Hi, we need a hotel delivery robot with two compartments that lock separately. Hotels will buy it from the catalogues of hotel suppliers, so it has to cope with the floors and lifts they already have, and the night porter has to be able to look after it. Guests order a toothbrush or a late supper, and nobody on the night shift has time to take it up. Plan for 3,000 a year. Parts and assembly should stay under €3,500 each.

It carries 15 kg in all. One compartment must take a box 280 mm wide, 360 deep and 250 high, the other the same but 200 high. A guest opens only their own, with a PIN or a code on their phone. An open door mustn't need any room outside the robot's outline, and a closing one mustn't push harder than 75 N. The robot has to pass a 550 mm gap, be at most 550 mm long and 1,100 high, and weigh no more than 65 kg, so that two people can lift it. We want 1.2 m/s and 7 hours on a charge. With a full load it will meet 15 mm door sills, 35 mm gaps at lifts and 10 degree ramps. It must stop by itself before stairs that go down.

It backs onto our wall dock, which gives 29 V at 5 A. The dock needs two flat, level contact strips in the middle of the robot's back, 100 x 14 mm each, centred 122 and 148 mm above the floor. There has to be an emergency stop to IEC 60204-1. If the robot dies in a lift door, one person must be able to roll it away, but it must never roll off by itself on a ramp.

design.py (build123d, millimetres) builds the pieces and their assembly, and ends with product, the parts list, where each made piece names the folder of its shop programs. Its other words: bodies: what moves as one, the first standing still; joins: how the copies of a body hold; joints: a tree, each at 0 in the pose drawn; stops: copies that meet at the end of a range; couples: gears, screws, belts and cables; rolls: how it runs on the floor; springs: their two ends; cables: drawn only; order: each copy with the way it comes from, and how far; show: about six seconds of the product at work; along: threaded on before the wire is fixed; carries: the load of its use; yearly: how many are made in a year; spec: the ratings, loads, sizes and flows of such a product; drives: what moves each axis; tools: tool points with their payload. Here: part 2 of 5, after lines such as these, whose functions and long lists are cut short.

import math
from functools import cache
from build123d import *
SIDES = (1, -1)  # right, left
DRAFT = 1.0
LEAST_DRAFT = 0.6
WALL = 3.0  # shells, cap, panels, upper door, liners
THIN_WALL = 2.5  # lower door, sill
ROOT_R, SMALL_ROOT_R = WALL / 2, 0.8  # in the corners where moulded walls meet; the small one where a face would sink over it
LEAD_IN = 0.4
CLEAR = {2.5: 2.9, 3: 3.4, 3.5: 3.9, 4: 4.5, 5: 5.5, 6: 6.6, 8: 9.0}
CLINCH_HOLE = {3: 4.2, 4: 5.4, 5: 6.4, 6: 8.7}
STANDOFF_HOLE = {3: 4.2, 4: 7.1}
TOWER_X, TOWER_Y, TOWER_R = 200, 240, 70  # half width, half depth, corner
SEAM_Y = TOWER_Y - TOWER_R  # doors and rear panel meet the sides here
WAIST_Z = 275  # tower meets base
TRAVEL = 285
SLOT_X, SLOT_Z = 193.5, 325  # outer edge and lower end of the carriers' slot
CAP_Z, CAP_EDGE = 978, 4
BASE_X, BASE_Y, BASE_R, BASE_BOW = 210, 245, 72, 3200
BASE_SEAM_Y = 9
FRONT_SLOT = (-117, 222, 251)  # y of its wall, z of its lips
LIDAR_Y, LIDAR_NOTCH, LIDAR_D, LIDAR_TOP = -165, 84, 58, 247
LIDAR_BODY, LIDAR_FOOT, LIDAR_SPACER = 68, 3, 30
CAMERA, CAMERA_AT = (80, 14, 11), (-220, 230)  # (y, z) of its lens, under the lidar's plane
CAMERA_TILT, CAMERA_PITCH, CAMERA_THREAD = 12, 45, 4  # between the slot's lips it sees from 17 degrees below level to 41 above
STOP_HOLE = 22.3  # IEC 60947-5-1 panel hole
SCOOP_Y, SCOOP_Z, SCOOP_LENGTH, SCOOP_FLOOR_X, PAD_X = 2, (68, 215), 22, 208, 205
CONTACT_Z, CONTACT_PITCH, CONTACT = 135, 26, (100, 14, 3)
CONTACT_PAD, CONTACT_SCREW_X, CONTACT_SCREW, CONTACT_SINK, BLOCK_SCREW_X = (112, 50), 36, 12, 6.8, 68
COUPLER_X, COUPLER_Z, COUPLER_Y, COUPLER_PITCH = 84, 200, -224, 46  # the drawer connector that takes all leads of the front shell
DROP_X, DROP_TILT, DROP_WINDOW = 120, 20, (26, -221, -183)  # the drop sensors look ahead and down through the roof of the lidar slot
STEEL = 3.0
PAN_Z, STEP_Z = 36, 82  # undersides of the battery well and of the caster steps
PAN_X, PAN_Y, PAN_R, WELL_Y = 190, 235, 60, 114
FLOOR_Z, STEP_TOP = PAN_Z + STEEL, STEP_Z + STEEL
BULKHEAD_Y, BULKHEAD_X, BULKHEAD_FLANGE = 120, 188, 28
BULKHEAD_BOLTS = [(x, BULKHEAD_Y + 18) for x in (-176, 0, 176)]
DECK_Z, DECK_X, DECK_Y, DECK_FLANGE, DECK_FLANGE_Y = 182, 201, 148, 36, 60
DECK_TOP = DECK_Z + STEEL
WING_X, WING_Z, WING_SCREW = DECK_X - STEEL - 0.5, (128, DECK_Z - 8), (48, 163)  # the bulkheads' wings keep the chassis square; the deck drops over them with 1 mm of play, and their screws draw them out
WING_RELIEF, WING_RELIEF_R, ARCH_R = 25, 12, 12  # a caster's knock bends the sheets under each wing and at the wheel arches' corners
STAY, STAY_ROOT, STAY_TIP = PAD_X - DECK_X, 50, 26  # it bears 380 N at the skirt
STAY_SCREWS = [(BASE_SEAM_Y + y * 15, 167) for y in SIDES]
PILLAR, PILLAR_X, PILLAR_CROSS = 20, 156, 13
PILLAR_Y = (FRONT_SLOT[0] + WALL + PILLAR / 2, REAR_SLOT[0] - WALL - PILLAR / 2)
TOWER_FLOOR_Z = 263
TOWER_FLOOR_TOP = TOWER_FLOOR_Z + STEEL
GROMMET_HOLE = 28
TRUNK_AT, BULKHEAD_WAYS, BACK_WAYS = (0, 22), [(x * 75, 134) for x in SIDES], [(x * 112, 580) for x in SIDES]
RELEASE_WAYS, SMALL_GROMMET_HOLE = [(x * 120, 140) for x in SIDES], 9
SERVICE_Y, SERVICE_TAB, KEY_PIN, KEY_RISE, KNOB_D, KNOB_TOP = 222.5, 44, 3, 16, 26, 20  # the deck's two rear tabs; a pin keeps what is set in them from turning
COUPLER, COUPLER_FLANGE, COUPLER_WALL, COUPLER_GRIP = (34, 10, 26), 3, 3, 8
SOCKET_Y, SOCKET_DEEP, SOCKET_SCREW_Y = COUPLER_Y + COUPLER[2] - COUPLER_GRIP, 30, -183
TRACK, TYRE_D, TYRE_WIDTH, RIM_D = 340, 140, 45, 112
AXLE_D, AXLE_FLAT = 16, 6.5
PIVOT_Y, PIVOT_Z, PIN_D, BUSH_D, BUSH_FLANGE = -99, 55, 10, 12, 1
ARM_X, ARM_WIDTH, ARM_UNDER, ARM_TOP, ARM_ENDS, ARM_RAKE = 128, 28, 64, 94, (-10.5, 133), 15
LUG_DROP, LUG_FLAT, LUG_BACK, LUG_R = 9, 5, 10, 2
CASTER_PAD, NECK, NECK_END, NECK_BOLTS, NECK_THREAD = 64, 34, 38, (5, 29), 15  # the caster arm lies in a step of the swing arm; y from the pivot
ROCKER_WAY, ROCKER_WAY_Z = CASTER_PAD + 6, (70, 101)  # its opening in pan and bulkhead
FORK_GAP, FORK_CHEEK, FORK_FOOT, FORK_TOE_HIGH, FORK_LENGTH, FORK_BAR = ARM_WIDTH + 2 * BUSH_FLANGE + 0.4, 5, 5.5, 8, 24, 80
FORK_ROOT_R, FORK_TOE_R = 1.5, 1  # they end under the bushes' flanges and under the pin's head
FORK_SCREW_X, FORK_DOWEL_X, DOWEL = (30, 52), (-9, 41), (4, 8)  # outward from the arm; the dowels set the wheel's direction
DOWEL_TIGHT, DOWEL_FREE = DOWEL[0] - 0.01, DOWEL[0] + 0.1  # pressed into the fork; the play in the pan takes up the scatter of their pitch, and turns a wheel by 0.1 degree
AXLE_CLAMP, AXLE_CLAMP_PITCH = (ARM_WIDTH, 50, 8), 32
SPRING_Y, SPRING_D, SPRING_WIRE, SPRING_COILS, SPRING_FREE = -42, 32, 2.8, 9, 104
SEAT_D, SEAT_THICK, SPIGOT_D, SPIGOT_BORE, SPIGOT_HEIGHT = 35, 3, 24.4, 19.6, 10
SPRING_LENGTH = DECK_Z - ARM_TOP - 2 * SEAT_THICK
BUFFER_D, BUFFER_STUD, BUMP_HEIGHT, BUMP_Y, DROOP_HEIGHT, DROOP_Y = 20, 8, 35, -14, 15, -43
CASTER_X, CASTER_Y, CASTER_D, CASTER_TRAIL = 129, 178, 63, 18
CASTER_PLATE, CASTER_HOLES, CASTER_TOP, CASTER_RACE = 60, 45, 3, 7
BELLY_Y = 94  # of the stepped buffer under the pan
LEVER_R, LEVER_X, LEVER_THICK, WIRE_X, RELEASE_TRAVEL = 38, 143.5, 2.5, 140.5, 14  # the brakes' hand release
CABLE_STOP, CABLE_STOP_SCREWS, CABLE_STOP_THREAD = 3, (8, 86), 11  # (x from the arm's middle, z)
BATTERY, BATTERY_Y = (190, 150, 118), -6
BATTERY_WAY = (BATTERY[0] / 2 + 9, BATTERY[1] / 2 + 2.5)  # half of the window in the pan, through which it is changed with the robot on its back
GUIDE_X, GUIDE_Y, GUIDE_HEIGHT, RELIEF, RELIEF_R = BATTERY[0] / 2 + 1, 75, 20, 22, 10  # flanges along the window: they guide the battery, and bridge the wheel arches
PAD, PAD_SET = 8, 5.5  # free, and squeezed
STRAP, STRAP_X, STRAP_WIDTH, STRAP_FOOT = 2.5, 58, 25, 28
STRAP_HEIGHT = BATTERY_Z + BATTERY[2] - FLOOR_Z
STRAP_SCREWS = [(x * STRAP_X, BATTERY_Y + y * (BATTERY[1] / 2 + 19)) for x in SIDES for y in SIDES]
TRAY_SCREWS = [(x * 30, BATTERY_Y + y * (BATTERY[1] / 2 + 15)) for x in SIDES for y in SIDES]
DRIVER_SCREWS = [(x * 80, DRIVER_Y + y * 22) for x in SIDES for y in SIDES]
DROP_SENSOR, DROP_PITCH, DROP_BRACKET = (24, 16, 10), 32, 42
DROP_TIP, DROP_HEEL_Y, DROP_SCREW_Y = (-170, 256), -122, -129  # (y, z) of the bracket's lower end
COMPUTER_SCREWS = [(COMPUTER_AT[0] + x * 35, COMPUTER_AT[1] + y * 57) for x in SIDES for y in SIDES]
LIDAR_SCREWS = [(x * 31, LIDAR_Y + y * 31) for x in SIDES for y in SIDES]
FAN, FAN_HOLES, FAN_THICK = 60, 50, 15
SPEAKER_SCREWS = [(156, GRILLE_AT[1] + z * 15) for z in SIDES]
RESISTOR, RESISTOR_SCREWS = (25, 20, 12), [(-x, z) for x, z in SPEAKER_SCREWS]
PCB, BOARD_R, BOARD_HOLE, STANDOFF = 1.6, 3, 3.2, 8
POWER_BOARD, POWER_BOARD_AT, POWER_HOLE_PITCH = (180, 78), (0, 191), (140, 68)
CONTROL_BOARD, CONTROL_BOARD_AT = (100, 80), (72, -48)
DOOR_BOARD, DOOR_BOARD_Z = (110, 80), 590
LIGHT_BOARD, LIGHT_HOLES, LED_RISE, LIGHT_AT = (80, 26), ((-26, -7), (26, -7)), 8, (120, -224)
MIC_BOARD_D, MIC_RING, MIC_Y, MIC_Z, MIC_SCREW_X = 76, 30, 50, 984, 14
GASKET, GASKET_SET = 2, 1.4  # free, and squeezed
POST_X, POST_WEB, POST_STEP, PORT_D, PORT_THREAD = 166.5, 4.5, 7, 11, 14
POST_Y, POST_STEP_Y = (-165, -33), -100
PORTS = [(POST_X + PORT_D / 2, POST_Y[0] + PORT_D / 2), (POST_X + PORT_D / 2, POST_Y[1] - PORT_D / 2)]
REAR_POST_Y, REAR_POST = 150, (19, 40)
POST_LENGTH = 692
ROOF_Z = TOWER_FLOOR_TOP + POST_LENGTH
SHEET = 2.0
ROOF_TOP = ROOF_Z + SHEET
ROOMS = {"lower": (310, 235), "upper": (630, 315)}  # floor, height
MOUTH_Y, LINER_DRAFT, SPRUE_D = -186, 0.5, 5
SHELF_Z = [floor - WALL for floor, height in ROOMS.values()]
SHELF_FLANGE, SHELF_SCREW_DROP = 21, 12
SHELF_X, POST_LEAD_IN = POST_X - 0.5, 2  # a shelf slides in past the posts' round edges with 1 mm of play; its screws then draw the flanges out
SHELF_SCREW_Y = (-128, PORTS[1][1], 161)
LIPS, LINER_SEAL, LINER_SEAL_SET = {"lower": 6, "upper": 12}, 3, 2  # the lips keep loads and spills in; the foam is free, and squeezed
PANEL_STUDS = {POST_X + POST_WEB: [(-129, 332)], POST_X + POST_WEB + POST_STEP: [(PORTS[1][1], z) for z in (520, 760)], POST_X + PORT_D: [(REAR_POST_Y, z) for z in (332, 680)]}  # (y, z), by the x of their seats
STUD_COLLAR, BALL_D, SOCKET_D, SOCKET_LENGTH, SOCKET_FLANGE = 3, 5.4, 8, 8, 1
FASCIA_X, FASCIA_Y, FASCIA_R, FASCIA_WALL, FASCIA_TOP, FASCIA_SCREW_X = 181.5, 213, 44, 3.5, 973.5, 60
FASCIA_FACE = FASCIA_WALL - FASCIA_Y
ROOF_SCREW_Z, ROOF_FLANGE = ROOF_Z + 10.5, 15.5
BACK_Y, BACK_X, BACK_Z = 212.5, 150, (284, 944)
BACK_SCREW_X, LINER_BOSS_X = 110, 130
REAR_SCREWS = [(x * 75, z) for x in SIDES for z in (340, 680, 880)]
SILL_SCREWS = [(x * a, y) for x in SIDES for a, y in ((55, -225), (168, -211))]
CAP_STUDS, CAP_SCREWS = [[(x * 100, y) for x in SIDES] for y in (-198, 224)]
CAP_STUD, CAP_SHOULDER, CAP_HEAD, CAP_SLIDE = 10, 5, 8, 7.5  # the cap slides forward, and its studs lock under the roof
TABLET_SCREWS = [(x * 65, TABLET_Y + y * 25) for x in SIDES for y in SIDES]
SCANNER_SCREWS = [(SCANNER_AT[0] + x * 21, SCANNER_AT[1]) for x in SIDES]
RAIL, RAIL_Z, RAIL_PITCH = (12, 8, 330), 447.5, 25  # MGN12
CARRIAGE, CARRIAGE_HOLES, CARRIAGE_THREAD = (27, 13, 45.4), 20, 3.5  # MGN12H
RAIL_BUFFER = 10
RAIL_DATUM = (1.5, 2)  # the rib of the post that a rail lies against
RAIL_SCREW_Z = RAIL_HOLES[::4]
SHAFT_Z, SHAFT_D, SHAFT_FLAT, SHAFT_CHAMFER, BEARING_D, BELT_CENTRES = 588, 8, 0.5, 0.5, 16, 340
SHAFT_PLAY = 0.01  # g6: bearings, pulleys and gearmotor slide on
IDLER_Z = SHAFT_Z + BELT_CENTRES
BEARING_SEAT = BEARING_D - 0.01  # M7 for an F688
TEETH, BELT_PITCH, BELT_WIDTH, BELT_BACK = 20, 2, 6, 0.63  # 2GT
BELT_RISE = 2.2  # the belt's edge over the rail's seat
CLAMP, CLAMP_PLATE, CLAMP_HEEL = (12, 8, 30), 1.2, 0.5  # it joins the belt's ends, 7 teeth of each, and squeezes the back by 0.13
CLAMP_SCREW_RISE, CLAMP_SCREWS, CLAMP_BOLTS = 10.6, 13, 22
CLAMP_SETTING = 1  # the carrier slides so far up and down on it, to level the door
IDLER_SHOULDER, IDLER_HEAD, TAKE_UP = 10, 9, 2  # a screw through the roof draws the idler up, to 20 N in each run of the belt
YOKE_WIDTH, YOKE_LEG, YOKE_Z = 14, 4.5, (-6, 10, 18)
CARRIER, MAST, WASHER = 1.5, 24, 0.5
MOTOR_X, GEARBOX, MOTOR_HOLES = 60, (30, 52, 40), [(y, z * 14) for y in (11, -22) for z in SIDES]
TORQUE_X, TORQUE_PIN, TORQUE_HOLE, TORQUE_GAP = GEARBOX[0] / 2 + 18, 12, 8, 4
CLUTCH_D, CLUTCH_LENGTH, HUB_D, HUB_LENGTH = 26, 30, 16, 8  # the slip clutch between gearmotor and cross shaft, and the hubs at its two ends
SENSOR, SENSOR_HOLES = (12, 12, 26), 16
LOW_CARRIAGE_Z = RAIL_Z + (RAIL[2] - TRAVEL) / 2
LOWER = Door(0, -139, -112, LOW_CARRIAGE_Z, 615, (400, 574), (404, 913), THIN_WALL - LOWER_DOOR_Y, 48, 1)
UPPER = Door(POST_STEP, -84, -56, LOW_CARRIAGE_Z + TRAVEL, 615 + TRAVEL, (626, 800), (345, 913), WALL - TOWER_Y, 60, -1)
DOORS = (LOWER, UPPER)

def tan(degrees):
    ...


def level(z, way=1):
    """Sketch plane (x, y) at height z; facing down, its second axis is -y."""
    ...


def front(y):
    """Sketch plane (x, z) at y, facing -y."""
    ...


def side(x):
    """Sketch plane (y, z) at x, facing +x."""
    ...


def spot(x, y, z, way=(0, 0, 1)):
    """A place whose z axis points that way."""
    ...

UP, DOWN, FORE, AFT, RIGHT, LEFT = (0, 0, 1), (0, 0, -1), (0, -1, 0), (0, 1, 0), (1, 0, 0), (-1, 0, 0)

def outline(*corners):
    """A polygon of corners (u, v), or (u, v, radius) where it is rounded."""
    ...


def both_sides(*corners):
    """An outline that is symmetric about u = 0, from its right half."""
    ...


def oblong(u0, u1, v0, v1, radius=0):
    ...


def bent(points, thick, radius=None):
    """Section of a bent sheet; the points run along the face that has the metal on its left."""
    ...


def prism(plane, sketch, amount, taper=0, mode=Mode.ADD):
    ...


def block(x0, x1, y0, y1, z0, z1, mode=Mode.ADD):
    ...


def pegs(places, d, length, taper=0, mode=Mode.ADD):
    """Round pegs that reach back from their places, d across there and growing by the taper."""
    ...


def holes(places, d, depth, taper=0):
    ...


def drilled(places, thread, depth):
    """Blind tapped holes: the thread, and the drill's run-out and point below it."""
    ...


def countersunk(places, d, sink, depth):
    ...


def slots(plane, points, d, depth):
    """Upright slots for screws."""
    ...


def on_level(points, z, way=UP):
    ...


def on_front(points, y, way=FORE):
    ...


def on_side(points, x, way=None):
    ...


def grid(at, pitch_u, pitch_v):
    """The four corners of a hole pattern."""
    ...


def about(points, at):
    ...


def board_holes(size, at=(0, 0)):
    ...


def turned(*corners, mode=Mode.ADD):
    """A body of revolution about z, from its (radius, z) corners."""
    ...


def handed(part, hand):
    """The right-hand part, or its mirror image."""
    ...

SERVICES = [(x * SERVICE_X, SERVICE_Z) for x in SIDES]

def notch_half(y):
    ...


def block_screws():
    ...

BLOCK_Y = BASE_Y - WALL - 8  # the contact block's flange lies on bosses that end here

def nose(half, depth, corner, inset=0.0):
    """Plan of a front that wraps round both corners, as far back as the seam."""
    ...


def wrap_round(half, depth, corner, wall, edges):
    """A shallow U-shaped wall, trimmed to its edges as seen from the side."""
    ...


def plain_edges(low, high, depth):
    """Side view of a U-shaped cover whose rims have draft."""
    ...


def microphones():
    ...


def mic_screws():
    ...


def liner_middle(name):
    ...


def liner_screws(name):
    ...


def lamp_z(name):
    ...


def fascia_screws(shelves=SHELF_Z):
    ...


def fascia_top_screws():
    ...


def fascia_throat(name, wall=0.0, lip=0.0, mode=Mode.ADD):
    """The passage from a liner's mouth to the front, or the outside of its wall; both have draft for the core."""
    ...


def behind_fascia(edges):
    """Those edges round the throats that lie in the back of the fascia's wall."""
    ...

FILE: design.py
def make_fascia():
    """Its face stands up as a lip before each floor; throats and lips have round roots."""
    with BuildPart() as fascia:
        with BuildPart():
            for name in ROOMS:
                fascia_throat(name, WALL - 0.6)
            prism(level(0), nose(FASCIA_X, FASCIA_Y, FASCIA_R, 1), CAP_Z, mode=Mode.INTERSECT)
        with BuildPart():
            wrap_round(FASCIA_X, FASCIA_Y, FASCIA_R, FASCIA_WALL, plain_edges(WAIST_Z, FASCIA_TOP, FASCIA_Y))
        fillet(behind_fascia(fascia.edges()), SMALL_ROOT_R)
        for name in ROOMS:
            with BuildPart(mode=Mode.SUBTRACT) as passage:
                fascia_throat(name)
                prism(level(0), nose(FASCIA_X, FASCIA_Y, FASCIA_R, FASCIA_WALL), CAP_Z, mode=Mode.INTERSECT)
                fillet(behind_fascia(passage.edges()), ROOT_R)
            fascia_throat(name, lip=LIPS[name], mode=Mode.SUBTRACT)
        for hand in SIDES:  # these close the carriers' slots at the bottom, and carry the rubber blocks
            tab = [(FASCIA_X - FASCIA_WALL, 0, 0), (FASCIA_X, 0, 0), (FASCIA_X, 1, 0.9), (SLOT_X - 0.3, 1, 0), (SLOT_X - 0.3, 1 + THIN_WALL, 0), (FASCIA_X - THIN_WALL, 1 + THIN_WALL, WALL)]
            prism(level(WAIST_Z + 0.5), outline(*[(hand * x, y - SEAM_Y, r) for x, y, r in tab]), SLOT_Z - WAIST_Z - 0.5)
            ledge = Plane((hand * (SLOT_X - 4.3), 1 - SEAM_Y + THIN_WALL, SLOT_Z - THIN_WALL / 2), (1, 0, 0), AFT)
            prism(ledge, oblong(-4, 4, -THIN_WALL / 2, THIN_WALL / 2), 10, LEAST_DRAFT)
        holes(on_front(fascia_screws(SHELF_Z[1:]), -FASCIA_Y), CLEAR[4], FASCIA_WALL)
        slots(front(-FASCIA_Y), fascia_screws(SHELF_Z[:1]), CLEAR[4], FASCIA_WALL)
        slots(front(-FASCIA_Y), fascia_top_screws(), CLEAR[3], FASCIA_WALL)
    return fascia.part


# ---------------------------------------------------------------- chassis


def mirrored(points):
    return [(hand * u, v) for hand in SIDES for u, v in points]


CASTERS = [(x * CASTER_X, y * CASTER_Y) for y in (-1, 1) for x in SIDES]
FRONT_CASTER_BOLTS, CASTER_BOLTS = [[p for at in pair for p in grid(at, CASTER_HOLES, CASTER_HOLES)] for pair in (CASTERS[:2], CASTERS[2:])]
WALL_BOLTS = [(x, end * y) for end in (-1, 1) for x, y in BULKHEAD_BOLTS]
FORK_BOLTS, FORK_DOWELS = [mirrored([(ARM_X + x, PIVOT_Y) for x in xs]) for xs in (FORK_SCREW_X, FORK_DOWEL_X)]
DROP_SCREWS = mirrored([(DROP_X + x * DROP_PITCH / 2, DROP_SCREW_Y) for x in SIDES])
SOCKET_SCREWS = [(COUPLER_X + x * (COUPLER[0] / 2 + COUPLER_WALL + 5), SOCKET_SCREW_Y) for x in SIDES]
PILLARS = [(x * PILLAR_X, y) for y in PILLAR_Y for x in SIDES]
SPRINGS = mirrored([(ARM_X, SPRING_Y)])
DROOPS = mirrored([(ARM_X, DROOP_Y)])
BUMPS = mirrored([(ARM_X, BUMP_Y)])
POWER_SCREWS = grid(POWER_BOARD_AT, *POWER_HOLE_PITCH)
BULKHEAD_MID = (STEP_TOP + DECK_Z) / 2
FAN_SCREWS = grid((0, BULKHEAD_MID), FAN_HOLES, FAN_HOLES)
POST_SCREWS = mirrored([*PORTS, (POST_X + PORT_D / 2, REAR_POST_Y)])
CAMERA_BACK = spot(0, *CAMERA_AT, (0, -1, tan(CAMERA_TILT))) * Pos(0, 0, -CAMERA[2])
CAMERA_SCREWS = [(x * CAMERA_PITCH / 2, 0) for x in SIDES]
LIDAR_Z = DECK_Z + STANDOFF
LIDAR_PLATE_Z = LIDAR_Z + LIDAR_FOOT + LIDAR_SPACER


def rocker_way(hand):
    return oblong(hand * CASTER_X - ROCKER_WAY / 2, hand * CASTER_X + ROCKER_WAY / 2, *ROCKER_WAY_Z, 4)


def make_chassis_pan():
    """A well for battery and wheels between two steps; the rear one takes its casters, and the rockers reach through the front one. The window's horns make room for the die that bends its flanges, and end round."""
    riser = WELL_Y + STEEL
    section = bent([(-PAN_Y, STEP_Z), (-riser, STEP_Z), (-riser, PAN_Z), (riser, PAN_Z), (riser, STEP_Z), (PAN_Y, STEP_Z)], STEEL)
    arch, arm = TYRE_D / 2 + 5, ARM_X - ARM_WIDTH / 2 - 3.5
    wheel_x, tail = (TRACK - TYRE_WIDTH) / 2 - 4, PIVOT_Y + ARM_ENDS[1] + 1
    (way_x, way_y), horn = BATTERY_WAY, GUIDE_Y + RELIEF
    ends = [[(way_x - 32, BATTERY_Y + v * way_y, 4), (way_x - 32, v * horn, 4), (way_x + RELIEF_R, v * horn, RELIEF_R), (way_x + RELIEF_R, v * GUIDE_Y, RELIEF_R), (way_x - 1, v * GUIDE_Y)] for v in (-1, 1)]
    with BuildPart() as pan:
        prism(side(-PAN_X), section, 2 * PAN_X)
        prism(level(0), oblong(-PAN_X, PAN_X, -PAN_Y, PAN_Y, PAN_R), 2 * STEP_Z, mode=Mode.INTERSECT)
        for hand in SIDES:
            way = [(PAN_X + 1, -arch, 0), (wheel_x, -arch, ARCH_R), (wheel_x, DROOP_Y + 14, 4), (arm, DROOP_Y + 14, 4), (arm, tail, 4), (wheel_x, tail, 4), (wheel_x, arch, ARCH_R), (PAN_X + 1, arch, 0)]
            prism(level(PAN_Z), outline(*[(hand * x, y, r) for x, y, r in way]), STEEL, mode=Mode.SUBTRACT)
            prism(front(-WELL_Y), rocker_way(hand), BULKHEAD_FLANGE, mode=Mode.SUBTRACT)
            prism(level(STEP_Z), Pos(hand * CASTER_X, 0) * oblong(-ROCKER_WAY / 2, ROCKER_WAY / 2, -CASTER_Y - ROCKER_WAY / 2 - 2, -BULKHEAD_Y, 6), STEEL, mode=Mode.SUBTRACT)
        prism(level(PAN_Z), both_sides(*ends[0], *ends[1][::-1]), STEEL, mode=Mode.SUBTRACT)
        for hand in SIDES:
            guide = [(hand * GUIDE_X, PAN_Z + GUIDE_HEIGHT), (hand * GUIDE_X, PAN_Z), (hand * (way_x + 1), PAN_Z)]
            prism(front(GUIDE_Y), bent(guide[::hand], STEEL), 2 * GUIDE_Y)
        for points, d in ((WALL_BOLTS, CLEAR[6]), (CASTER_BOLTS, CLINCH_HOLE[6]), (DRIVER_SCREWS, 3), (POWER_SCREWS, STANDOFF_HOLE[3])):
            holes(on_level(points, STEP_TOP), d, STEEL)
        for points, d in ((FORK_BOLTS + DROOPS + [(0, BELLY_Y)], CLINCH_HOLE[6]), (FORK_DOWELS, DOWEL_FREE), (STRAP_SCREWS + TRAY_SCREWS, CLINCH_HOLE[5])):
            holes(on_level(points, FLOOR_Z), d, STEEL)
    return pan.part


@cache
def make_bulkhead():
    """The rear one; the front one is the same, turned round. Its wings reach over the wheels, and leave room below them for a hand at the battery's plug."""
    tip, back, (low, high), (y, z) = BULKHEAD_Y + BULKHEAD_FLANGE, BULKHEAD_Y + STEEL, WING_Z, WING_SCREW
    with BuildPart() as wall:
        prism(level(low), bent([(WING_X, 0), (WING_X, back), (-WING_X, back), (-WING_X, 0)], STEEL), high - low)
        wing = outline((back, low), (back, high), (y - 10, high, 4), (y - 10, z - 8, 4), (BULKHEAD_Y - 10, low, 4))
        prism(side(-WING_X), wing, 2 * WING_X, mode=Mode.INTERSECT)
        holes(on_side([WING_SCREW], WING_X), 5, 2 * WING_X)
        prism(side(-BULKHEAD_X), bent([(tip, DECK_Z), (BULKHEAD_Y, DECK_Z), (BULKHEAD_Y, STEP_TOP), (tip, STEP_TOP)], STEEL), 2 * BULKHEAD_X)
        for hand in SIDES:
            prism(front(tip), rocker_way(hand), BULKHEAD_FLANGE, mode=Mode.SUBTRACT)
            edge, root = hand * WING_X, hand * (BULKHEAD_X - WING_RELIEF_R)
            relief = outline((edge, low), (root, low, WING_RELIEF_R), (root, low - WING_RELIEF, WING_RELIEF_R), (edge, low - WING_RELIEF))
            prism(front(back), relief, STEEL, mode=Mode.SUBTRACT)
        holes(on_level(BULKHEAD_BOLTS, DECK_Z), CLINCH_HOLE[6], DECK_Z - STEP_TOP)
        for points, d in (([(0, BULKHEAD_MID)], FAN - 4), (FAN_SCREWS + SPEAKER_SCREWS + RESISTOR_SCREWS, 3), (BULKHEAD_WAYS, GROMMET_HOLE), (RELEASE_WAYS, SMALL_GROMMET_HOLE)):
            holes(on_front(points, BULKHEAD_Y + STEEL, AFT), d, STEEL)
    return wall.part


def make_base_deck():
    """Its nose carries the lidar, and is bent up behind the depth camera; a tongue beside it takes the front shell's socket, and two tabs at the back the brake release and the main switch."""
    low, half = DECK_TOP - DECK_FLANGE, CAMERA[0] / 2
    _, y, z = (CAMERA_BACK * Pos(0, CAMERA[1] / 2 - 1, 0)).position
    with BuildPart() as deck:
        prism(level(DECK_Z), both_sides((half, LIDAR_Y), (half, -DECK_Y, 8), (BULKHEAD_X, -DECK_Y, 5), (BULKHEAD_X, DECK_Y, 5)), STEEL)
        prism(side(-half), bent([(y, z), (y - (z - DECK_Z) * tan(CAMERA_TILT), DECK_Z), (LIDAR_Y, DECK_Z)], STEEL), 2 * half)
        holes([CAMERA_BACK * p for p in on_level(CAMERA_SCREWS, 0)], CLEAR[3], STEEL)
        prism(level(DECK_Z), oblong(SOCKET_SCREWS[1][0] - 7, SOCKET_SCREWS[0][0] + 7, SOCKET_SCREW_Y - 8, 0, 4), STEEL)
        for x, z in SERVICES:
            prism(side(x - SERVICE_TAB / 2), bent([(SERVICE_Y, z - SERVICE_TAB / 2), (SERVICE_Y, DECK_TOP), (DECK_Y, DECK_TOP)], STEEL), SERVICE_TAB)
        holes(on_front(SERVICES, SERVICE_Y, AFT), STOP_HOLE, STEEL)
        holes(on_front([(x, z + KEY_RISE) for x, z in SERVICES], SERVICE_Y, AFT), KEY_PIN + 0.3, STEEL)
        prism(front(DECK_FLANGE_Y), bent([(DECK_X, low), (DECK_X, DECK_TOP), (-DECK_X, DECK_TOP), (-DECK_X, low)], STEEL), 2 * DECK_FLANGE_Y)
        standoffs = LIDAR_SCREWS + board_holes(CONTROL_BOARD, CONTROL_BOARD_AT)
        for points, d in ((WALL_BOLTS, CLEAR[6]), (PILLARS, CLEAR[8]), (SPRINGS + BUMPS, CLINCH_HOLE[6]), (COMPUTER_SCREWS + SOCKET_SCREWS, 3), (standoffs, STANDOFF_HOLE[3]), ([TRUNK_AT], GROMMET_HOLE)):
            holes(on_level(points, DECK_TOP), d, STEEL)
        holes(on_side(STAY_SCREWS, DECK_X), CLEAR[4], 2 * DECK_X)
        holes(on_side(mirrored([WING_SCREW]), DECK_X), CLEAR[5], 2 * DECK_X)
    return deck.part


def make_lidar_plate():
    """It closes the slot's floor and wall round the lidar."""
    fore, knee, aft = LIDAR_Y - LIDAR_BODY / 2 - 4.5, FRONT_SLOT[0] - 4 * SHEET, FRONT_SLOT[0] + SHEET
    tip, half = (round(notch_half(y) - 2) for y in (fore, knee))
    with BuildPart() as plate:
        prism(side(-half), bent([(fore, LIDAR_PLATE_Z), (aft, LIDAR_PLATE_Z), (aft, LIDAR_TOP)], SHEET), 2 * half)
        prism(level(0), both_sides((tip, fore), (half, knee), (half, aft)), LIDAR_TOP, mode=Mode.INTERSECT)
        holes(on_level([(0, LIDAR_Y)], LIDAR_PLATE_Z + SHEET), LIDAR_BODY + 1, SHEET)
        holes(on_level(LIDAR_SCREWS, LIDAR_PLATE_Z + SHEET), CLEAR[3], SHEET)
    return plate.part


@cache
def make_shell_stay():
    """Drawn flat as (y, z); it hangs from the deck behind the seam, backs both shells and takes the front one's side screws."""
    root, tip, shoulder = STAY_ROOT / 2, STAY_TIP / 2, STAY_SCREWS[0][1] + 10
    with BuildPart() as stay:
        prism(level(0), Pos(BASE_SEAM_Y, 0) * both_sides((tip, SCOOP_Z[0] - 8, 3), (tip, SCOOP_Z[0] + 8, 10), (root, DECK_TOP - DECK_FLANGE, 10), (root, shoulder, 3), (tip, shoulder, 3), (tip, SCOOP_Z[1] + 8, 3)), STAY)
        holes(on_level(STAY_SCREWS, STAY), 4, STAY)
        holes(on_level([(SCOOP_Y, z) for z in SCOOP_Z], STAY), 3, STAY)
    return stay.part


PILLAR_LENGTH, PILLAR_THREAD = TOWER_FLOOR_Z - DECK_TOP, 13
PILLAR_ENDS = [spot(0, 0, way[2] * PILLAR_LENGTH / 2, way) for way in (UP, DOWN)]
PILLAR_SIDE = spot(0, -PILLAR / 2, PILLAR_CROSS, FORE)


@cache
def make_pillar():
    with BuildPart() as pillar:
        Box(PILLAR, PILLAR, PILLAR_LENGTH)
        drilled(PILLAR_ENDS, 8, PILLAR_THREAD)
        holes([PILLAR_SIDE], 4, PILLAR)
    return pillar.part


def make_battery_tray():
    """It closes the pan's window from below, and lifts the battery against the straps."""
    half, body, ear = BATTERY_WAY[0] + 4, BATTERY_WAY[1] + 3.5, BATTERY[1] / 2 + 24
    screws = about(TRAY_SCREWS, (0, BATTERY_Y))
    x = screws[0][0]
    rear = [(x - 12, body, 3), (x - 12, ear, 4), (x + 12, ear, 4), (x + 12, body, 3), (half, body, 4)]
    with BuildPart() as tray:
        prism(level(0), both_sides(*[(u, -v, r) for u, v, r in rear], *rear[::-1]), STEEL)
        holes(on_level(screws, STEEL), CLEAR[5], STEEL)
    return tray.part


def make_battery_pad():
    with BuildPart() as pad:
        prism(level(0), oblong(-BATTERY[0] / 2 + 5, BATTERY[0] / 2 - 5, -BATTERY[1] / 2 + 5, BATTERY[1] / 2 - 5, 5), PAD)
    return pad.part


@cache
def make_battery_strap():
    """Its legs lie inside the edges of the pan's window, so that the battery slides out along them."""
    leg, toe, high = BATTERY[1] / 2 + 1, BATTERY[1] / 2 + STRAP_FOOT, STRAP_HEIGHT
    with BuildPart() as strap:
        prism(side(-STRAP_WIDTH / 2), bent([(-toe, 0), (-leg, 0), (-leg, high), (leg, high), (leg, 0), (toe, 0)], STRAP), STRAP_WIDTH)
        holes(on_level([(0, y - BATTERY_Y) for x, y in STRAP_SCREWS[:2]], STRAP), CLEAR[5], STRAP)
    return strap.part


def contact_screws():
    return grid((0, 0), 2 * CONTACT_SCREW_X, CONTACT_PITCH)


CONTACT_RISE = BASE_Y - CONTACT[2] - BLOCK_Y


def make_contact_block():
    """Its flange's outer face lies on z = 0; the hollow pad stands in the rear shell's window."""
    def pad(less):
        return oblong(less - CONTACT_PAD[0] / 2, CONTACT_PAD[0] / 2 - less, less - CONTACT_PAD[1] / 2, CONTACT_PAD[1] / 2 - less, 5 - less)
    with BuildPart() as carrier:
        prism(level(-WALL), oblong(-BLOCK_SCREW_X - 8, BLOCK_SCREW_X + 8, -CONTACT_PAD[1] / 2 - 3, CONTACT_PAD[1] / 2 + 3, 5), WALL)
        prism(level(0), pad(0), CONTACT_RISE, DRAFT)
        prism(level(-WALL), pad(WALL), CONTACT_RISE, DRAFT, Mode.SUBTRACT)
        back, flange = carrier.faces().filter_by(Plane.XY).sort_by(Axis.Z)[:2]
        fillet([*back.inner_wires()[0].edges(), *flange.inner_wires()[0].edges()], ROOT_R)
        fillet(carrier.faces().filter_by(Plane.XY).sort_by(Axis.Z)[-2].edges(), SMALL_ROOT_R)
        holes(on_level(contact_screws(), CONTACT_RISE), CLEAR[3], WALL)
        holes(on_level([(x, 0) for x, z in block_screws()], 0), CLEAR[3], WALL)
    return carrier.part


@cache
def make_contact():
    with BuildPart() as contact:
        with BuildSketch():
            RectangleRounded(*CONTACT[:2], 3)
        extrude(amount=-CONTACT[2])
        with Locations(*[(x * CONTACT_SCREW_X, 0) for x in SIDES]):
            CounterSinkHole(CLEAR[3] / 2, CONTACT_SINK / 2, counter_sink_angle=90)
    return contact.part


# ---------------------------------------------------------------- suspension

AXLE_AT = (-PIVOT_Y, TYRE_D / 2 - PIVOT_Z)  # (y, z) from the pivot
FORK_WIDTH = FORK_GAP + 2 * FORK_CHEEK
FORK_TOP, FORK_TOE = PIVOT_Z - FLOOR_Z + 11, FORK_BAR - FORK_WIDTH / 2
PIN_HEAD, CLIP_GROOVE, CLIP = (14, 3), 8, 1
FORK_EYE = spot(FORK_WIDTH / 2, 0, PIVOT_Z - FLOOR_Z, RIGHT)
FORK_HOLES, FORK_DOWEL_HOLES = [on_level([(x, 0) for x in xs], 0, DOWN) for xs in (FORK_SCREW_X, FORK_DOWEL_X)]
ARM_LOW, ARM_HIGH, ARM_THREAD, BUMP_THREAD = ARM_UNDER - PIVOT_Z, ARM_TOP - PIVOT_Z, 14, BUFFER_STUD + 1.5
ARM_EYES = [spot(way[0] * ARM_WIDTH / 2, 0, 0, way) for way in (RIGHT, LEFT)]
ARM_SEAT, ARM_BUMP = on_level([(0, SPRING_Y - PIVOT_Y), (0, AXLE_AT[0])], ARM_HIGH)
ARM_STEP = STEP_Z - PIVOT_Z
ARM_STEP_HOLES = on_level([(0, y) for y in NECK_BOLTS], ARM_STEP)
ARM_TAIL_HOLES = on_front([(x * CABLE_STOP_SCREWS[0], CABLE_STOP_SCREWS[1] - PIVOT_Z) for x in SIDES], ARM_ENDS[1], AFT)
TAIL_Y, WIRE_Z = PIVOT_Y + ARM_ENDS[1], TYRE_D / 2 + LEVER_R

@cache
def make_pivot_fork():
    """Its toe points outward, and takes the screws."""
    outer, inner = FORK_WIDTH / 2, FORK_GAP / 2
    section = outline((-outer, 0), (FORK_TOE, 0), (FORK_TOE, FORK_TOE_HIGH), (outer, FORK_TOE_HIGH, FORK_TOE_R), (outer, FORK_TOP), (inner, FORK_TOP), (inner, FORK_FOOT, FORK_ROOT_R), (-inner, FORK_FOOT, FORK_ROOT_R), (-inner, FORK_TOP), (-outer, FORK_TOP))
    with BuildPart() as fork:
        prism(front(FORK_LENGTH / 2), section, FORK_LENGTH)
        countersunk([FORK_EYE], PIN_D, PIN_D + 2 * LEAD_IN, FORK_WIDTH)
        holes(FORK_HOLES, CLEAR[6], FORK_TOE_HIGH)
        countersunk(FORK_DOWEL_HOLES, DOWEL_TIGHT, DOWEL[0] + 2 * LEAD_IN, FORK_TOE_HIGH)
    return fork.part


def axle_clamp_screws():
    return [(0, AXLE_AT[0] + y * AXLE_CLAMP_PITCH / 2) for y in SIDES]


@cache
def make_swing_arm():
    """About its pivot, which lies in a lug under its raked nose. The hub motor's axle lies in the slot, flat side down, and the caster arm against the step."""
    nose_y, tail = ARM_ENDS
    chin = -(LUG_FLAT + LUG_DROP + nose_y) / (1 + tan(ARM_RAKE))
    nose_edge = [(nose_y + z * tan(ARM_RAKE), z) for z in (ARM_HIGH, chin)]
    lug = [(-LUG_FLAT, -LUG_DROP), (LUG_FLAT, -LUG_DROP), (LUG_BACK, LUG_BACK - LUG_FLAT - LUG_DROP), (LUG_BACK, ARM_LOW, LUG_R)]
    with BuildPart() as arm:
        prism(side(-ARM_WIDTH / 2), outline(*nose_edge, *lug, (tail, ARM_LOW), (tail, ARM_HIGH)), ARM_WIDTH)
        countersunk(ARM_EYES, BUSH_D, BUSH_D + 2 * LEAD_IN, ARM_WIDTH)
        with BuildSketch(side(0)):
            with Locations((AXLE_AT[0], AXLE_AT[1] - AXLE_D / 2)):
                SlotCenterToCenter(AXLE_D, AXLE_D, rotation=90)
        extrude(amount=ARM_WIDTH, both=True, mode=Mode.SUBTRACT)
        drilled([*on_level(axle_clamp_screws(), ARM_LOW, DOWN), ARM_SEAT], 6, ARM_THREAD)
        drilled([ARM_BUMP], 6, BUMP_THREAD)
        block(-ARM_WIDTH, ARM_WIDTH, nose_y, NECK_END, ARM_STEP, ARM_HIGH, Mode.SUBTRACT)
        drilled(ARM_STEP_HOLES[:1], 6, NECK_THREAD)
        holes(ARM_STEP_HOLES[1:], 6, ARM_STEP - ARM_LOW)
        drilled(ARM_TAIL_HOLES, 5, CABLE_STOP_THREAD)
    return arm.part


@cache
def make_caster_arm():
    """The rocker's front half, about the middle of its caster; the swing arm lies 1 mm further inboard."""
    pad, end = CASTER_PAD / 2, CASTER_Y + PIVOT_Y + NECK_END
    with BuildPart() as arm:
        prism(level(0), both_sides((pad, -pad, 6), (pad, pad, 6), (NECK / 2, pad, 6), (NECK / 2, end, 2)), ARM_HIGH - ARM_STEP)
        holes(on_level(grid((0, 0), CASTER_HOLES, CASTER_HOLES), 0, DOWN), 6, ARM_HIGH - ARM_STEP)
        holes(on_level([(ARM_X - CASTER_X, CASTER_Y + PIVOT_Y + y) for y in NECK_BOLTS], 0, DOWN), CLEAR[6], ARM_HIGH - ARM_STEP)
    return arm.part


@cache
def make_cable_stop():
    """Drawn flat as (x from the arm's middle, z); it stands on the arm's tail, and takes the release cable's adjuster."""
    (pitch, z), half, eye = CABLE_STOP_SCREWS, ARM_WIDTH / 2, WIRE_X - ARM_X
    edges = outline((-half, z - 8, 2), (eye + 5.5, z - 8, 2), (eye + 5.5, WIRE_Z + 7, 3), (eye - 6, WIRE_Z + 7, 3), (-half, z + 8, 3))
    with BuildPart() as stop:
        extrude(edges, CABLE_STOP / 2, both=True)
        holes(on_level([(x * pitch, z) for x in SIDES], CABLE_STOP / 2), CLEAR[5], CABLE_STOP)
        holes([spot(eye, WIRE_Z, CABLE_STOP / 2)], 5, CABLE_STOP)
    return stop.part


@cache
def make_axle_clamp():
    with BuildPart() as plate:
        with BuildSketch():
            RectangleRounded(*AXLE_CLAMP[:2], 5)
            with GridLocations(0, AXLE_CLAMP_PITCH, 1, 2):
                Circle(CLEAR[6] / 2, mode=Mode.SUBTRACT)
        extrude(amount=AXLE_CLAMP[2])
    return plate.part


def pin_profile():
    """(radius, z) from the head to the tip; the groove takes a DIN 6799 clip."""
    r, head, groove = (PIN_D - 0.04) / 2, PIN_HEAD[0] / 2, -FORK_WIDTH - 0.2
    tip = groove - CLIP - 3
    return [(head - 0.5, PIN_HEAD[1]), (head, PIN_HEAD[1] - 0.5), (head, 0), (r, 0), (r, groove), (CLIP_GROOVE / 2, groove), (CLIP_GROOVE / 2, groove - CLIP - 0.05), (r, groove - CLIP - 0.05), (r, tip + 0.8), (r - 0.8, tip)]


@cache
def make_pivot_pin():
    profile = pin_profile()
    with BuildPart() as pin:
        turned((0, profile[0][1]), *profile, (0, profile[-1][1]))
    return pin.part


@cache
def make_spring_seat():
    top, bore, root = SEAT_THICK + SPIGOT_HEIGHT, SPIGOT_BORE / 2, (SPIGOT_D - SPIGOT_BORE) / 4
    with BuildPart() as seat:
        turned((CLEAR[6] / 2, 0), (SEAT_D / 2, 0), (SEAT_D / 2, SEAT_THICK), (SPIGOT_D / 2, SEAT_THICK, root), (SPIGOT_D / 2 - 0.3, top, 0.8), (bore + 0.3, top), (bore, SEAT_THICK, root), (CLEAR[6] / 2, SEAT_THICK))
    return seat.part


@cache
def make_spring():
    return ring(SPRING_D, SPRING_D - 2 * SPRING_WIRE, 0, SPRING_LENGTH)


# ---------------------------------------------------------------- tower frame


def make_tower_floor():
    """Its flanges run past the outermost screws of the posts, and carry them to the pillars."""
    half, edge, end = 186, 193, -POST_Y[0]
    high = TOWER_FLOOR_Z + 22
    with BuildPart() as floor:
        prism(level(TOWER_FLOOR_Z), both_sides((half, 6 - TOWER_Y, 50), (half, BACK_Y + 4, 40)), STEEL)
        prism(front(end), bent([(-edge, high), (-edge, TOWER_FLOOR_Z), (edge, TOWER_FLOOR_Z), (edge, high)], STEEL), 2 * end)
        for points, d in ((PILLARS, CLEAR[8]), (POST_SCREWS, CLEAR[5]), (SILL_SCREWS, CLEAR[3.5]), (DROP_SCREWS, 3), ([TRUNK_AT], GROMMET_HOLE)):
            holes(on_level(points, TOWER_FLOOR_TOP), d, STEEL)
        for hand in SIDES:
            way = oblong(-DROP_BRACKET / 2 - 2, DROP_BRACKET / 2 + 2, DROP_TIP[0] - 25, DROP_KNEE_Y + 2, 2)
            prism(level(TOWER_FLOOR_Z), Pos(hand * DROP_X, 0) * way, STEEL, mode=Mode.SUBTRACT)
    return floor.part


DROP_KNEE_Y = DROP_TIP[0] + (TOWER_FLOOR_TOP - DROP_TIP[1]) / tan(DROP_TILT)
DROP_SEAT = Pos(0, *DROP_TIP) * Rot(DROP_TILT, 0, 0) * Pos(0, DROP_SENSOR[1] / 2, SHEET)
DROP_LUGS = tuple((x * DROP_PITCH / 2, 0) for x in SIDES)


@cache
def make_drop_bracket():
    """It lies on the tower floor, and dips through it at the angle of the beam."""
    with BuildPart() as bracket:
        prism(side(-DROP_BRACKET / 2), bent([DROP_TIP, (DROP_KNEE_Y, TOWER_FLOOR_TOP), (DROP_HEEL_Y, TOWER_FLOOR_TOP)], SHEET), DROP_BRACKET)
        holes([DROP_SEAT * p for p in on_level(DROP_LUGS, 0)], 3, SHEET)
        holes(on_level([(x, DROP_SCREW_Y) for x, y in DROP_LUGS], TOWER_FLOOR_TOP + SHEET), CLEAR[3], SHEET)
    return bracket.part


def front_post_section():
    """The lower door's rail and belt lie on the front web, the upper door's on the stepped one behind it."""
    def datum(door):
        x, y = door.seat_x + RAIL_DATUM[0], door.rail_y - RAIL[0] / 2
        return [(door.seat_x, y, 0), (x, y, 0.5), (x, y - RAIL_DATUM[1], 0.5), (door.seat_x, y - RAIL_DATUM[1], 0.5)]
    (y0, y1), inner = POST_Y, UPPER.seat_x - POST_WEB
    return [(POST_X, y0, 1), (POST_X, POST_STEP_Y + POST_WEB, 1), (inner, POST_STEP_Y + POST_WEB, 1), (inner, y1 - PORT_D, 1), (POST_X, y1 - PORT_D, 1), (POST_X, y1, POST_LEAD_IN), (UPPER.seat_x, y1, 1), *datum(UPPER),
            (UPPER.seat_x, POST_STEP_Y, 1), (LOWER.seat_x, POST_STEP_Y, 1), *datum(LOWER), (LOWER.seat_x, y0 + PORT_D, 1), (POST_X + PORT_D, y0 + PORT_D, 1), (POST_X + PORT_D, y0, 1)]


def rail_buffers(door):
    """(y, z) of the stop pins that the carriage meets at the top and at the foot of its travel."""
    reach = (CARRIAGE[2] + RAIL_BUFFER) / 2
    return [(door.rail_y, LOW_CARRIAGE_Z + TRAVEL + reach), (door.rail_y, LOW_CARRIAGE_Z - reach)]


def sensor_screws(door):
    return [(door.rail_y, z + v * SENSOR_HOLES / 2) for z in door.sensor_z for v in SIDES]


def shelf_screws(ys):
    return [(y, z - SHELF_SCREW_DROP) for z in SHELF_Z for y in ys]


def post_end_holes(ports):
    drilled(on_level(ports, TOWER_FLOOR_TOP, DOWN) + on_level(ports, ROOF_Z), 5, PORT_THREAD)


def front_post_holes(hand):
    """(points, x of the face, diameter, depth) of the holes across the post; only the right one has end switches."""
    rows = []
    for door, y in zip(DOORS, SHELF_SCREW_Y):
        x, small = door.seat_x, [(door.rail_y, z) for z in RAIL_SCREW_Z] + (sensor_screws(door) if hand > 0 else [])
        rows += [(small, x, 3, POST_WEB), (rail_buffers(door), x, 4, POST_WEB), ([(door.belt_y, IDLER_Z)], x, IDLER_HEAD + 2 * TAKE_UP, POST_WEB), (shelf_screws([y]), x, CLEAR[4], x - POST_X), (PANEL_STUDS[x], x, 4, x - POST_X)]
    return rows


def bearing_seats(hand):
    return [spot(hand * door.seat_x, door.belt_y, SHAFT_Z, (hand, 0, 0)) for door in DOORS]


@cache
def make_front_post(hand):
    with BuildPart() as post:
        prism(level(TOWER_FLOOR_TOP), outline(*front_post_section()), POST_LENGTH)
        post_end_holes(PORTS)
        for points, x, d, depth in front_post_holes(hand):
            holes(on_side(points, x), d, depth)
        countersunk(bearing_seats(1), BEARING_SEAT, BEARING_D + 2 * LEAD_IN, POST_WEB)
    return handed(post.part, hand)


def rear_post_section():
    """A channel with a rib for the end screws, about the middle of its web's inner face."""
    deep, half = REAR_POST[0], REAR_POST[1] / 2
    upper = [(0, half, POST_LEAD_IN), (deep, half, 1), (deep, half - 3, 1), (POST_WEB, half - 3, 1), (POST_WEB, PORT_D / 2, 1), (PORT_D, PORT_D / 2, 1)]
    return upper + [(x, -y, r) for x, y, r in upper[::-1]]


REAR_POST_SCREWS = on_side(shelf_screws([y * (SHELF_SCREW_Y[2] - REAR_POST_Y) for y in SIDES]), POST_WEB)
REAR_POST_STUDS = on_side([(0, z) for y, z in PANEL_STUDS[POST_X + PORT_D]], PORT_D)


@cache
def make_rear_post():
    with BuildPart() as post:
        prism(level(TOWER_FLOOR_TOP), outline(*rear_post_section()), POST_LENGTH)
        post_end_holes([(PORT_D / 2, 0)])
        holes(REAR_POST_SCREWS, CLEAR[4], POST_WEB)
        holes(REAR_POST_STUDS, 4, PORT_D)
    return post.part


def motor_place(door):
    """The two gearmotors lie back to back between the compartments."""
    return Pos(-door.way * MOTOR_X, door.belt_y, SHAFT_Z) * Rot(0, 0, 90 - 90 * door.way)


def torque_pins():
    return [(door.way * (TORQUE_X - MOTOR_X), door.belt_y) for door in DOORS]


def tension_screws():
    return [(hand * door.belt_x, door.belt_y) for door in DOORS for hand in SIDES]


@cache
def make_shelf():
    """A tray with its flanges down; its top lies on z = 0."""
    fore, flat, half = FASCIA_FACE, 2 * SHEET, 135
    y0, y1 = POST_Y[0], REAR_POST_Y + REAR_POST[1] / 2
    with BuildPart() as shelf:
        prism(level(-SHEET), both_sides((half, fore + flat + 2), (SHELF_X - flat - 2, y0), (SHELF_X - flat - 2, y1), (half, BACK_Y - flat - 2)), SHEET)
        prism(front(y1), bent([(SHELF_X, -SHELF_FLANGE), (SHELF_X, 0), (-SHELF_X, 0), (-SHELF_X, -SHELF_FLANGE)], SHEET), y1 - y0)
        prism(side(-half), bent([(BACK_Y, -SHELF_FLANGE), (BACK_Y, 0), (fore, 0), (fore, -SHELF_FLANGE)], SHEET), 2 * half)
        holes(on_side([(y, -SHELF_SCREW_DROP) for y in SHELF_SCREW_Y], SHELF_X), CLINCH_HOLE[4], 2 * SHELF_X)
        holes(on_front(mirrored([(FASCIA_SCREW_X, -SHELF_SCREW_DROP)]), fore), CLINCH_HOLE[4], SHEET)
        holes(on_front(mirrored([(BACK_SCREW_X, -SHELF_SCREW_DROP)]), BACK_Y, AFT), CLINCH_HOLE[4], SHEET)
        holes(on_level(torque_pins(), 0), STANDOFF_HOLE[3], SHEET)
    return shelf.part


def make_roof():
    """Its ears take the belts' tension screws, and its keyholes the cap's studs."""
    fore, aft, half = FASCIA_FACE, TOWER_Y - 8, 120
    edge, tip, ear = FASCIA_X - 1, UPPER.belt_x + 7, (LOWER.belt_y - 10, UPPER.belt_y + 10)
    neck, eye = CAP_SHOULDER / 2 + 0.15, CAP_HEAD / 2 + 0.5
    keyhole = both_sides((neck, -neck - 0.5, 2), (neck, CAP_SLIDE - eye, 0.5), (eye, CAP_SLIDE - eye, 1), (eye, CAP_SLIDE + eye, 1))
    with BuildPart() as roof:
        prism(level(ROOF_Z), both_sides((half, fore + 8), (edge, 2 - SEAM_Y, 3), (edge, ear[0], 3), (tip, ear[0], 3), (tip, ear[1], 3), (edge, ear[1], 3), (edge, aft, 50), (26, aft, 3), (26, BACK_Y - 6, 6)), SHEET)
        prism(side(-half), bent([(fore, ROOF_Z + ROOF_FLANGE), (fore, ROOF_Z), (fore + 20, ROOF_Z)], SHEET), 2 * half)
        for points, d in ((POST_SCREWS, CLEAR[5]), (CAP_SCREWS, CLEAR[3.5]), (tension_screws(), CLEAR[4]), (TABLET_SCREWS + SCANNER_SCREWS, CLINCH_HOLE[3])):
            holes(on_level(points, ROOF_TOP), d, SHEET)
        for at in CAP_STUDS:
            prism(level(ROOF_Z), Pos(at) * keyhole, SHEET, mode=Mode.SUBTRACT)
        holes(on_front(fascia_top_screws(), fore), CLINCH_HOLE[3], SHEET)
    return roof.part


BACK_SCREWS = mirrored([(BACK_SCREW_X, z - SHELF_SCREW_DROP) for z in SHELF_Z])
LINER_SCREWS = [p for name in ROOMS for p in liner_screws(name)]
DOOR_BOARD_SCREWS = board_holes(DOOR_BOARD, (0, DOOR_BOARD_Z))


def make_back_plate():
    """Drawn flat as (x, z). It braces the tower, holds the liners and carries the door board and the rear panel."""
    with BuildPart() as plate:
        prism(level(0), oblong(-BACK_X, BACK_X, *BACK_Z, 8), -SHEET)
        for points, d in ((BACK_SCREWS, CLEAR[4]), (LINER_SCREWS, CLEAR[3.5]), (REAR_SCREWS, STANDOFF_HOLE[4]), (DOOR_BOARD_SCREWS, STANDOFF_HOLE[3]), (BACK_WAYS, GROMMET_HOLE), ([(0, liner_middle(name)) for name in ROOMS], SPRUE_D + 0.6)):
            holes(on_level(points, 0), d, SHEET)
        for name in ROOMS:
            z = lamp_z(name) - LED_RISE
            prism(level(0), oblong(-36, 36, z - 16, z + 8, 5), -SHEET, mode=Mode.SUBTRACT)
    return plate.part


# ---------------------------------------------------------------- door drives


def carriage_screws(door):
    return grid((door.rail_y, door.carriage_z), CARRIAGE_HOLES, CARRIAGE_HOLES)


def clamp_bolts(door):
    return [(door.clamp_y, door.clamp_z + v * CLAMP_BOLTS / 2) for v in SIDES]


@cache
def make_carrier(door, hand):
    """It follows the door round its corner, passes through the slot, and has a mast with slots for the belt clamp."""
    low, high = door.plate_z
    back, tip, outer = door.rail_y + CARRIAGE[0] / 2 + 1.5, door.clamp_y + 6, door.carrier_x + CARRIER
    top, foot = (door.clamp_z + v * (CLAMP[2] / 2 + 2) for v in SIDES)
    mast = back - MAST
    edges = outline((-TOWER_Y, low), (back, low, 4), (back, foot, 2), (tip, foot, 3), (tip, top, 3), (mast, top, 3), (mast, high + 20, 10), (mast - 20, high, 10), (-TOWER_Y, high))
    with BuildPart() as carrier:
        prism(level(low), bent([(80, door.boss_y), (outer, door.boss_y), (outer, tip)], CARRIER, door.bend), top - low)
        prism(side(0), edges, TOWER_X, mode=Mode.INTERSECT)
        holes(on_front(door.bosses, door.boss_y), CLEAR[3], CARRIER)
        holes(on_side(carriage_screws(door), outer), CLEAR[3], CARRIER)
        with BuildSketch(side(door.carrier_x)):
            with Locations(*clamp_bolts(door)):
                SlotCenterToCenter(2 * CLAMP_SETTING, CLEAR[3], rotation=90)
        extrude(amount=CARRIER, mode=Mode.SUBTRACT)
    return handed(carrier.part, hand)


CLAMP_X = CARRIAGE[1] - CLAMP[0]  # the clamp's inner end over the rail's seat
CLAMP_END_THREADS = on_side([(CLAMP[1] / 2, v * CLAMP_BOLTS / 2) for v in SIDES], CARRIAGE[1])
CLAMP_SCREW_AT = [(CLAMP_SCREW_RISE, v * CLAMP_SCREWS / 2) for v in SIDES]
CLAMP_FACE_THREADS = on_front(CLAMP_SCREW_AT, CLAMP[1], AFT)
HEEL_X = BELT_RISE + BELT_WIDTH + 0.2


def clamp_section(heel=False):
    """(y, z): its face has grooves for the belt's teeth; beside the belt, a heel lower than the belt's back carries the plate."""
    half, face, y = CLAMP[2] / 2, [], -CLAMP_HEEL if heel else 0
    grooves = 0 if heel else CLAMP[2] // BELT_PITCH - 1
    for k in range(grooves):
        z = (k - (grooves - 1) / 2) * BELT_PITCH
        face += [(0, z - 0.65), (0.8, z - 0.45), (0.8, z + 0.45), (0, z + 0.65)]
    return [(y, -half), *face, (y, half), (CLAMP[1], half, 1), (CLAMP[1], -half, 1)]


@cache
def make_belt_clamp():
    with BuildPart() as clamp:
        prism(side(CLAMP_X), outline(*clamp_section()), HEEL_X - CLAMP_X)
        prism(side(HEEL_X), outline(*clamp_section(heel=True)), CARRIAGE[1] - HEEL_X)
        holes(CLAMP_END_THREADS, 3, CLAMP[0])
        holes(CLAMP_FACE_THREADS, 2.5, CLAMP[1] + CLAMP_HEEL)
    return clamp.part


@cache
def make_clamp_plate():
    with BuildPart() as plate:
        prism(level(0), oblong(CLAMP_X, CARRIAGE[1] - 0.1, -CLAMP[2] / 2, CLAMP[2] / 2, 1.5), CLAMP_PLATE)
        holes(on_level(CLAMP_SCREW_AT, CLAMP_PLATE), 2.7, CLAMP_PLATE)
    return plate.part


YOKE_THREADS = [(spot(0, 0, IDLER_SHOULDER + YOKE_LEG), YOKE_LEG), (spot(0, YOKE_Z[2], BELT_RISE + BELT_WIDTH / 2, AFT), YOKE_Z[2] - YOKE_Z[1])]


def yoke_section():
    """(up, out) from the idler's axis on the rail's seat."""
    (low, under, top), inner, outer = YOKE_Z, IDLER_SHOULDER, IDLER_SHOULDER + YOKE_LEG
    return [(low, inner, 1), (low, outer, 1), (top, outer, 1), (top, 0.5, 1), (under, 0.5, 1), (under, inner, 1)]


@cache
def make_idler_yoke():
    """It hangs on its screw straight over the belt; the head of the idler's screw has room in the post."""
    with BuildPart() as yoke:
        prism(side(-YOKE_WIDTH / 2), outline(*yoke_section()), YOKE_WIDTH)
        for place, depth in YOKE_THREADS:
            holes([place], 4, depth)
    return yoke.part


PULLEY_LENGTH, PULLEY_SCREW, FLAT_WIDTH = 16, 12, 6
HUB_START = GEARBOX[0] / 2 + 0.2
HUB_SCREW, CLUTCH_SCREW = HUB_START + HUB_LENGTH / 2, HUB_START + CLUTCH_LENGTH + HUB_LENGTH / 2


def shaft_half(door):
    return door.seat_x + 1 + PULLEY_LENGTH


def shaft_flats(door):
    """(x, side) of the flats for the set screws: two pulleys' on top, and the slip clutch's below."""
    return [(x * (door.seat_x + 1 + PULLEY_SCREW), 1) for x in SIDES] + [(-door.way * (MOTOR_X + CLUTCH_SCREW), -1)]


@cache
def make_cross_shaft(door):
    with BuildPart() as shaft:
        Cylinder((SHAFT_D - SHAFT_PLAY) / 2, 2 * shaft_half(door), rotation=(0, 90, 0))
        chamfer(shaft.edges().filter_by(GeomType.CIRCLE), SHAFT_CHAMFER)
        with Locations(*[(x, 0, up * (SHAFT_D - SHAFT_FLAT)) for x, up in shaft_flats(door)]):
            Box(FLAT_WIDTH, SHAFT_D, SHAFT_D, mode=Mode.SUBTRACT)
    return shaft.part


BRACKET_TOP = SHELF_Z[1] - SHEET - TORQUE_GAP - SHAFT_Z


@cache
def make_motor_bracket():
    """A torque arm, about the output axis: the gearmotor rides on its cross shaft, and a rubber bush on a pin keeps it from turning."""
    face, y0, y1 = GEARBOX[0] / 2, -30, 20
    with BuildPart() as bracket:
        prism(front(y1), bent([(TORQUE_X + 9, BRACKET_TOP), (face, BRACKET_TOP), (face, -22)], SHEET), y1 - y0)
        holes(on_side(MOTOR_HOLES, face + SHEET), CLEAR[4], SHEET)
        holes(on_side([(0, 0)], face + SHEET), 15, SHEET)
        holes([spot(TORQUE_X, 0, BRACKET_TOP)], TORQUE_HOLE, SHEET)
    return bracket.part


# ---------------------------------------------------------------- boards


@cache
def make_board(size, hole_points=None):
    with BuildPart() as board:
        with BuildSketch():
            RectangleRounded(*size, BOARD_R)
        extrude(amount=PCB)
        holes(on_level(hole_points or board_holes(size), PCB), BOARD_HOLE, PCB)
    return board.part


def make_power_board():
    return make_board(POWER_BOARD, about(POWER_SCREWS, POWER_BOARD_AT))


def make_control_board():
    return make_board(CONTROL_BOARD)


def make_door_board():
    return make_board(DOOR_BOARD)


def make_light_board():
    return make_board(LIGHT_BOARD, LIGHT_HOLES)


def make_microphone_board():
    with BuildPart() as board:
        pegs([spot(0, 0, PCB)], MIC_BOARD_D, PCB)
        holes(on_level([(x, 0) for x, y in mic_screws()], PCB), BOARD_HOLE, PCB)
        holes(on_level(microphones(), PCB), 0.5, PCB)
    return board.part


def make_microphone_gasket():
    with BuildPart() as gasket:
        with BuildSketch():
            Circle(MIC_RING + 6)
            Circle(MIC_RING - 6, mode=Mode.SUBTRACT)
            with Locations(*microphones()):
                Circle(1.5, mode=Mode.SUBTRACT)
        extrude(amount=GASKET)
    return gasket.part


# ---------------------------------------------------------------- standard parts


@cache
def revolved(*corners):
    with BuildPart() as part:
        turned(*corners)
    return part.part


def ring(outer, inner, z0, z1):
    return revolved((inner / 2, z0), (outer / 2, z0), (outer / 2, z1), (inner / 2, z1))


def hexagon(across, z0, z1, mode=Mode.ADD):
    with BuildSketch() as six:
        RegularPolygon(across / 2, 6, major_radius=False)
    prism(level(z0), six.sketch, z1 - z0, mode=mode)


@cache
def screw(d, length, head, key):
    """A socket screw; head: its (radius, z) corners from the shank outward."""
    top = head[-1][1]
    with BuildPart() as part:
        turned((0, -length), (0.38 * d, -length), (d / 2, 0.12 * d - length), (d / 2, head[0][1]), *head, (0, top))
        hexagon(key, top - 0.35 * d, top, Mode.SUBTRACT)
    return part.part


def button_screw(d, length):
    across, high, key = {3: (5.7, 1.65, 2), 4: (7.6, 2.2, 2.5), 5: (9.5, 2.75, 3), 6: (10.5, 3.3, 4), 8: (14, 4.4, 5)}[d]
    return screw(d, length, ((across / 2, 0), (across / 2, 0.15 * high), (0.42 * across, 0.55 * high), (0.25 * across, high)), key)


def cap_screw(d, length):
    across, key = {2.5: (4.5, 2), 3: (5.5, 2.5)}[d]
    return screw(d, length, ((across / 2, 0), (across / 2, d)), key)


def countersunk_screw(length):
    return screw(3, length, ((1.51, -1.85), (3.35, 0)), 2)


@cache
def set_screw(length):
    with BuildPart() as part:
        turned((0, -length), (1.15, -length), (1.5, 0.35 - length), (1.5, 0), (0, 0))
        hexagon(1.5, -1.5, 0, Mode.SUBTRACT)
    return part.part


@cache
def tapping_screw(d, length):
    head, high = 0.95 * d, 0.83 * d
    with BuildPart() as part:
        turned((0, -length), (0.1 * d, -length), (d / 2, 0.8 * d - length), (d / 2, 0), (head, 0), (head, 0.58 * high), (0.65 * head, high), (0, high))
        for u, v in ((0.5 * head, 0.3), (0.3, 0.5 * head)):
            block(-u, u, -v, v, high / 2, high, Mode.SUBTRACT)
    return part.part


def make_cap_stud():
    return screw(3.5, CAP_STUD, ((CAP_SHOULDER / 2, 0), (CAP_SHOULDER / 2, SHEET + 0.2), (CAP_HEAD / 2, SHEET + 0.2), (CAP_HEAD / 2, SHEET + 2.2)), 2.5)


@cache
def make_panel_stud():
    with BuildPart() as stud:
        turned((0, -POST_WEB), (2, -POST_WEB), (2, 6), (BALL_D / 2, 7.2), (BALL_D / 2, 8.6), (1.4, 10.4), (0, 10.4))
        hexagon(7, 0, STUD_COLLAR)
    return stud.part
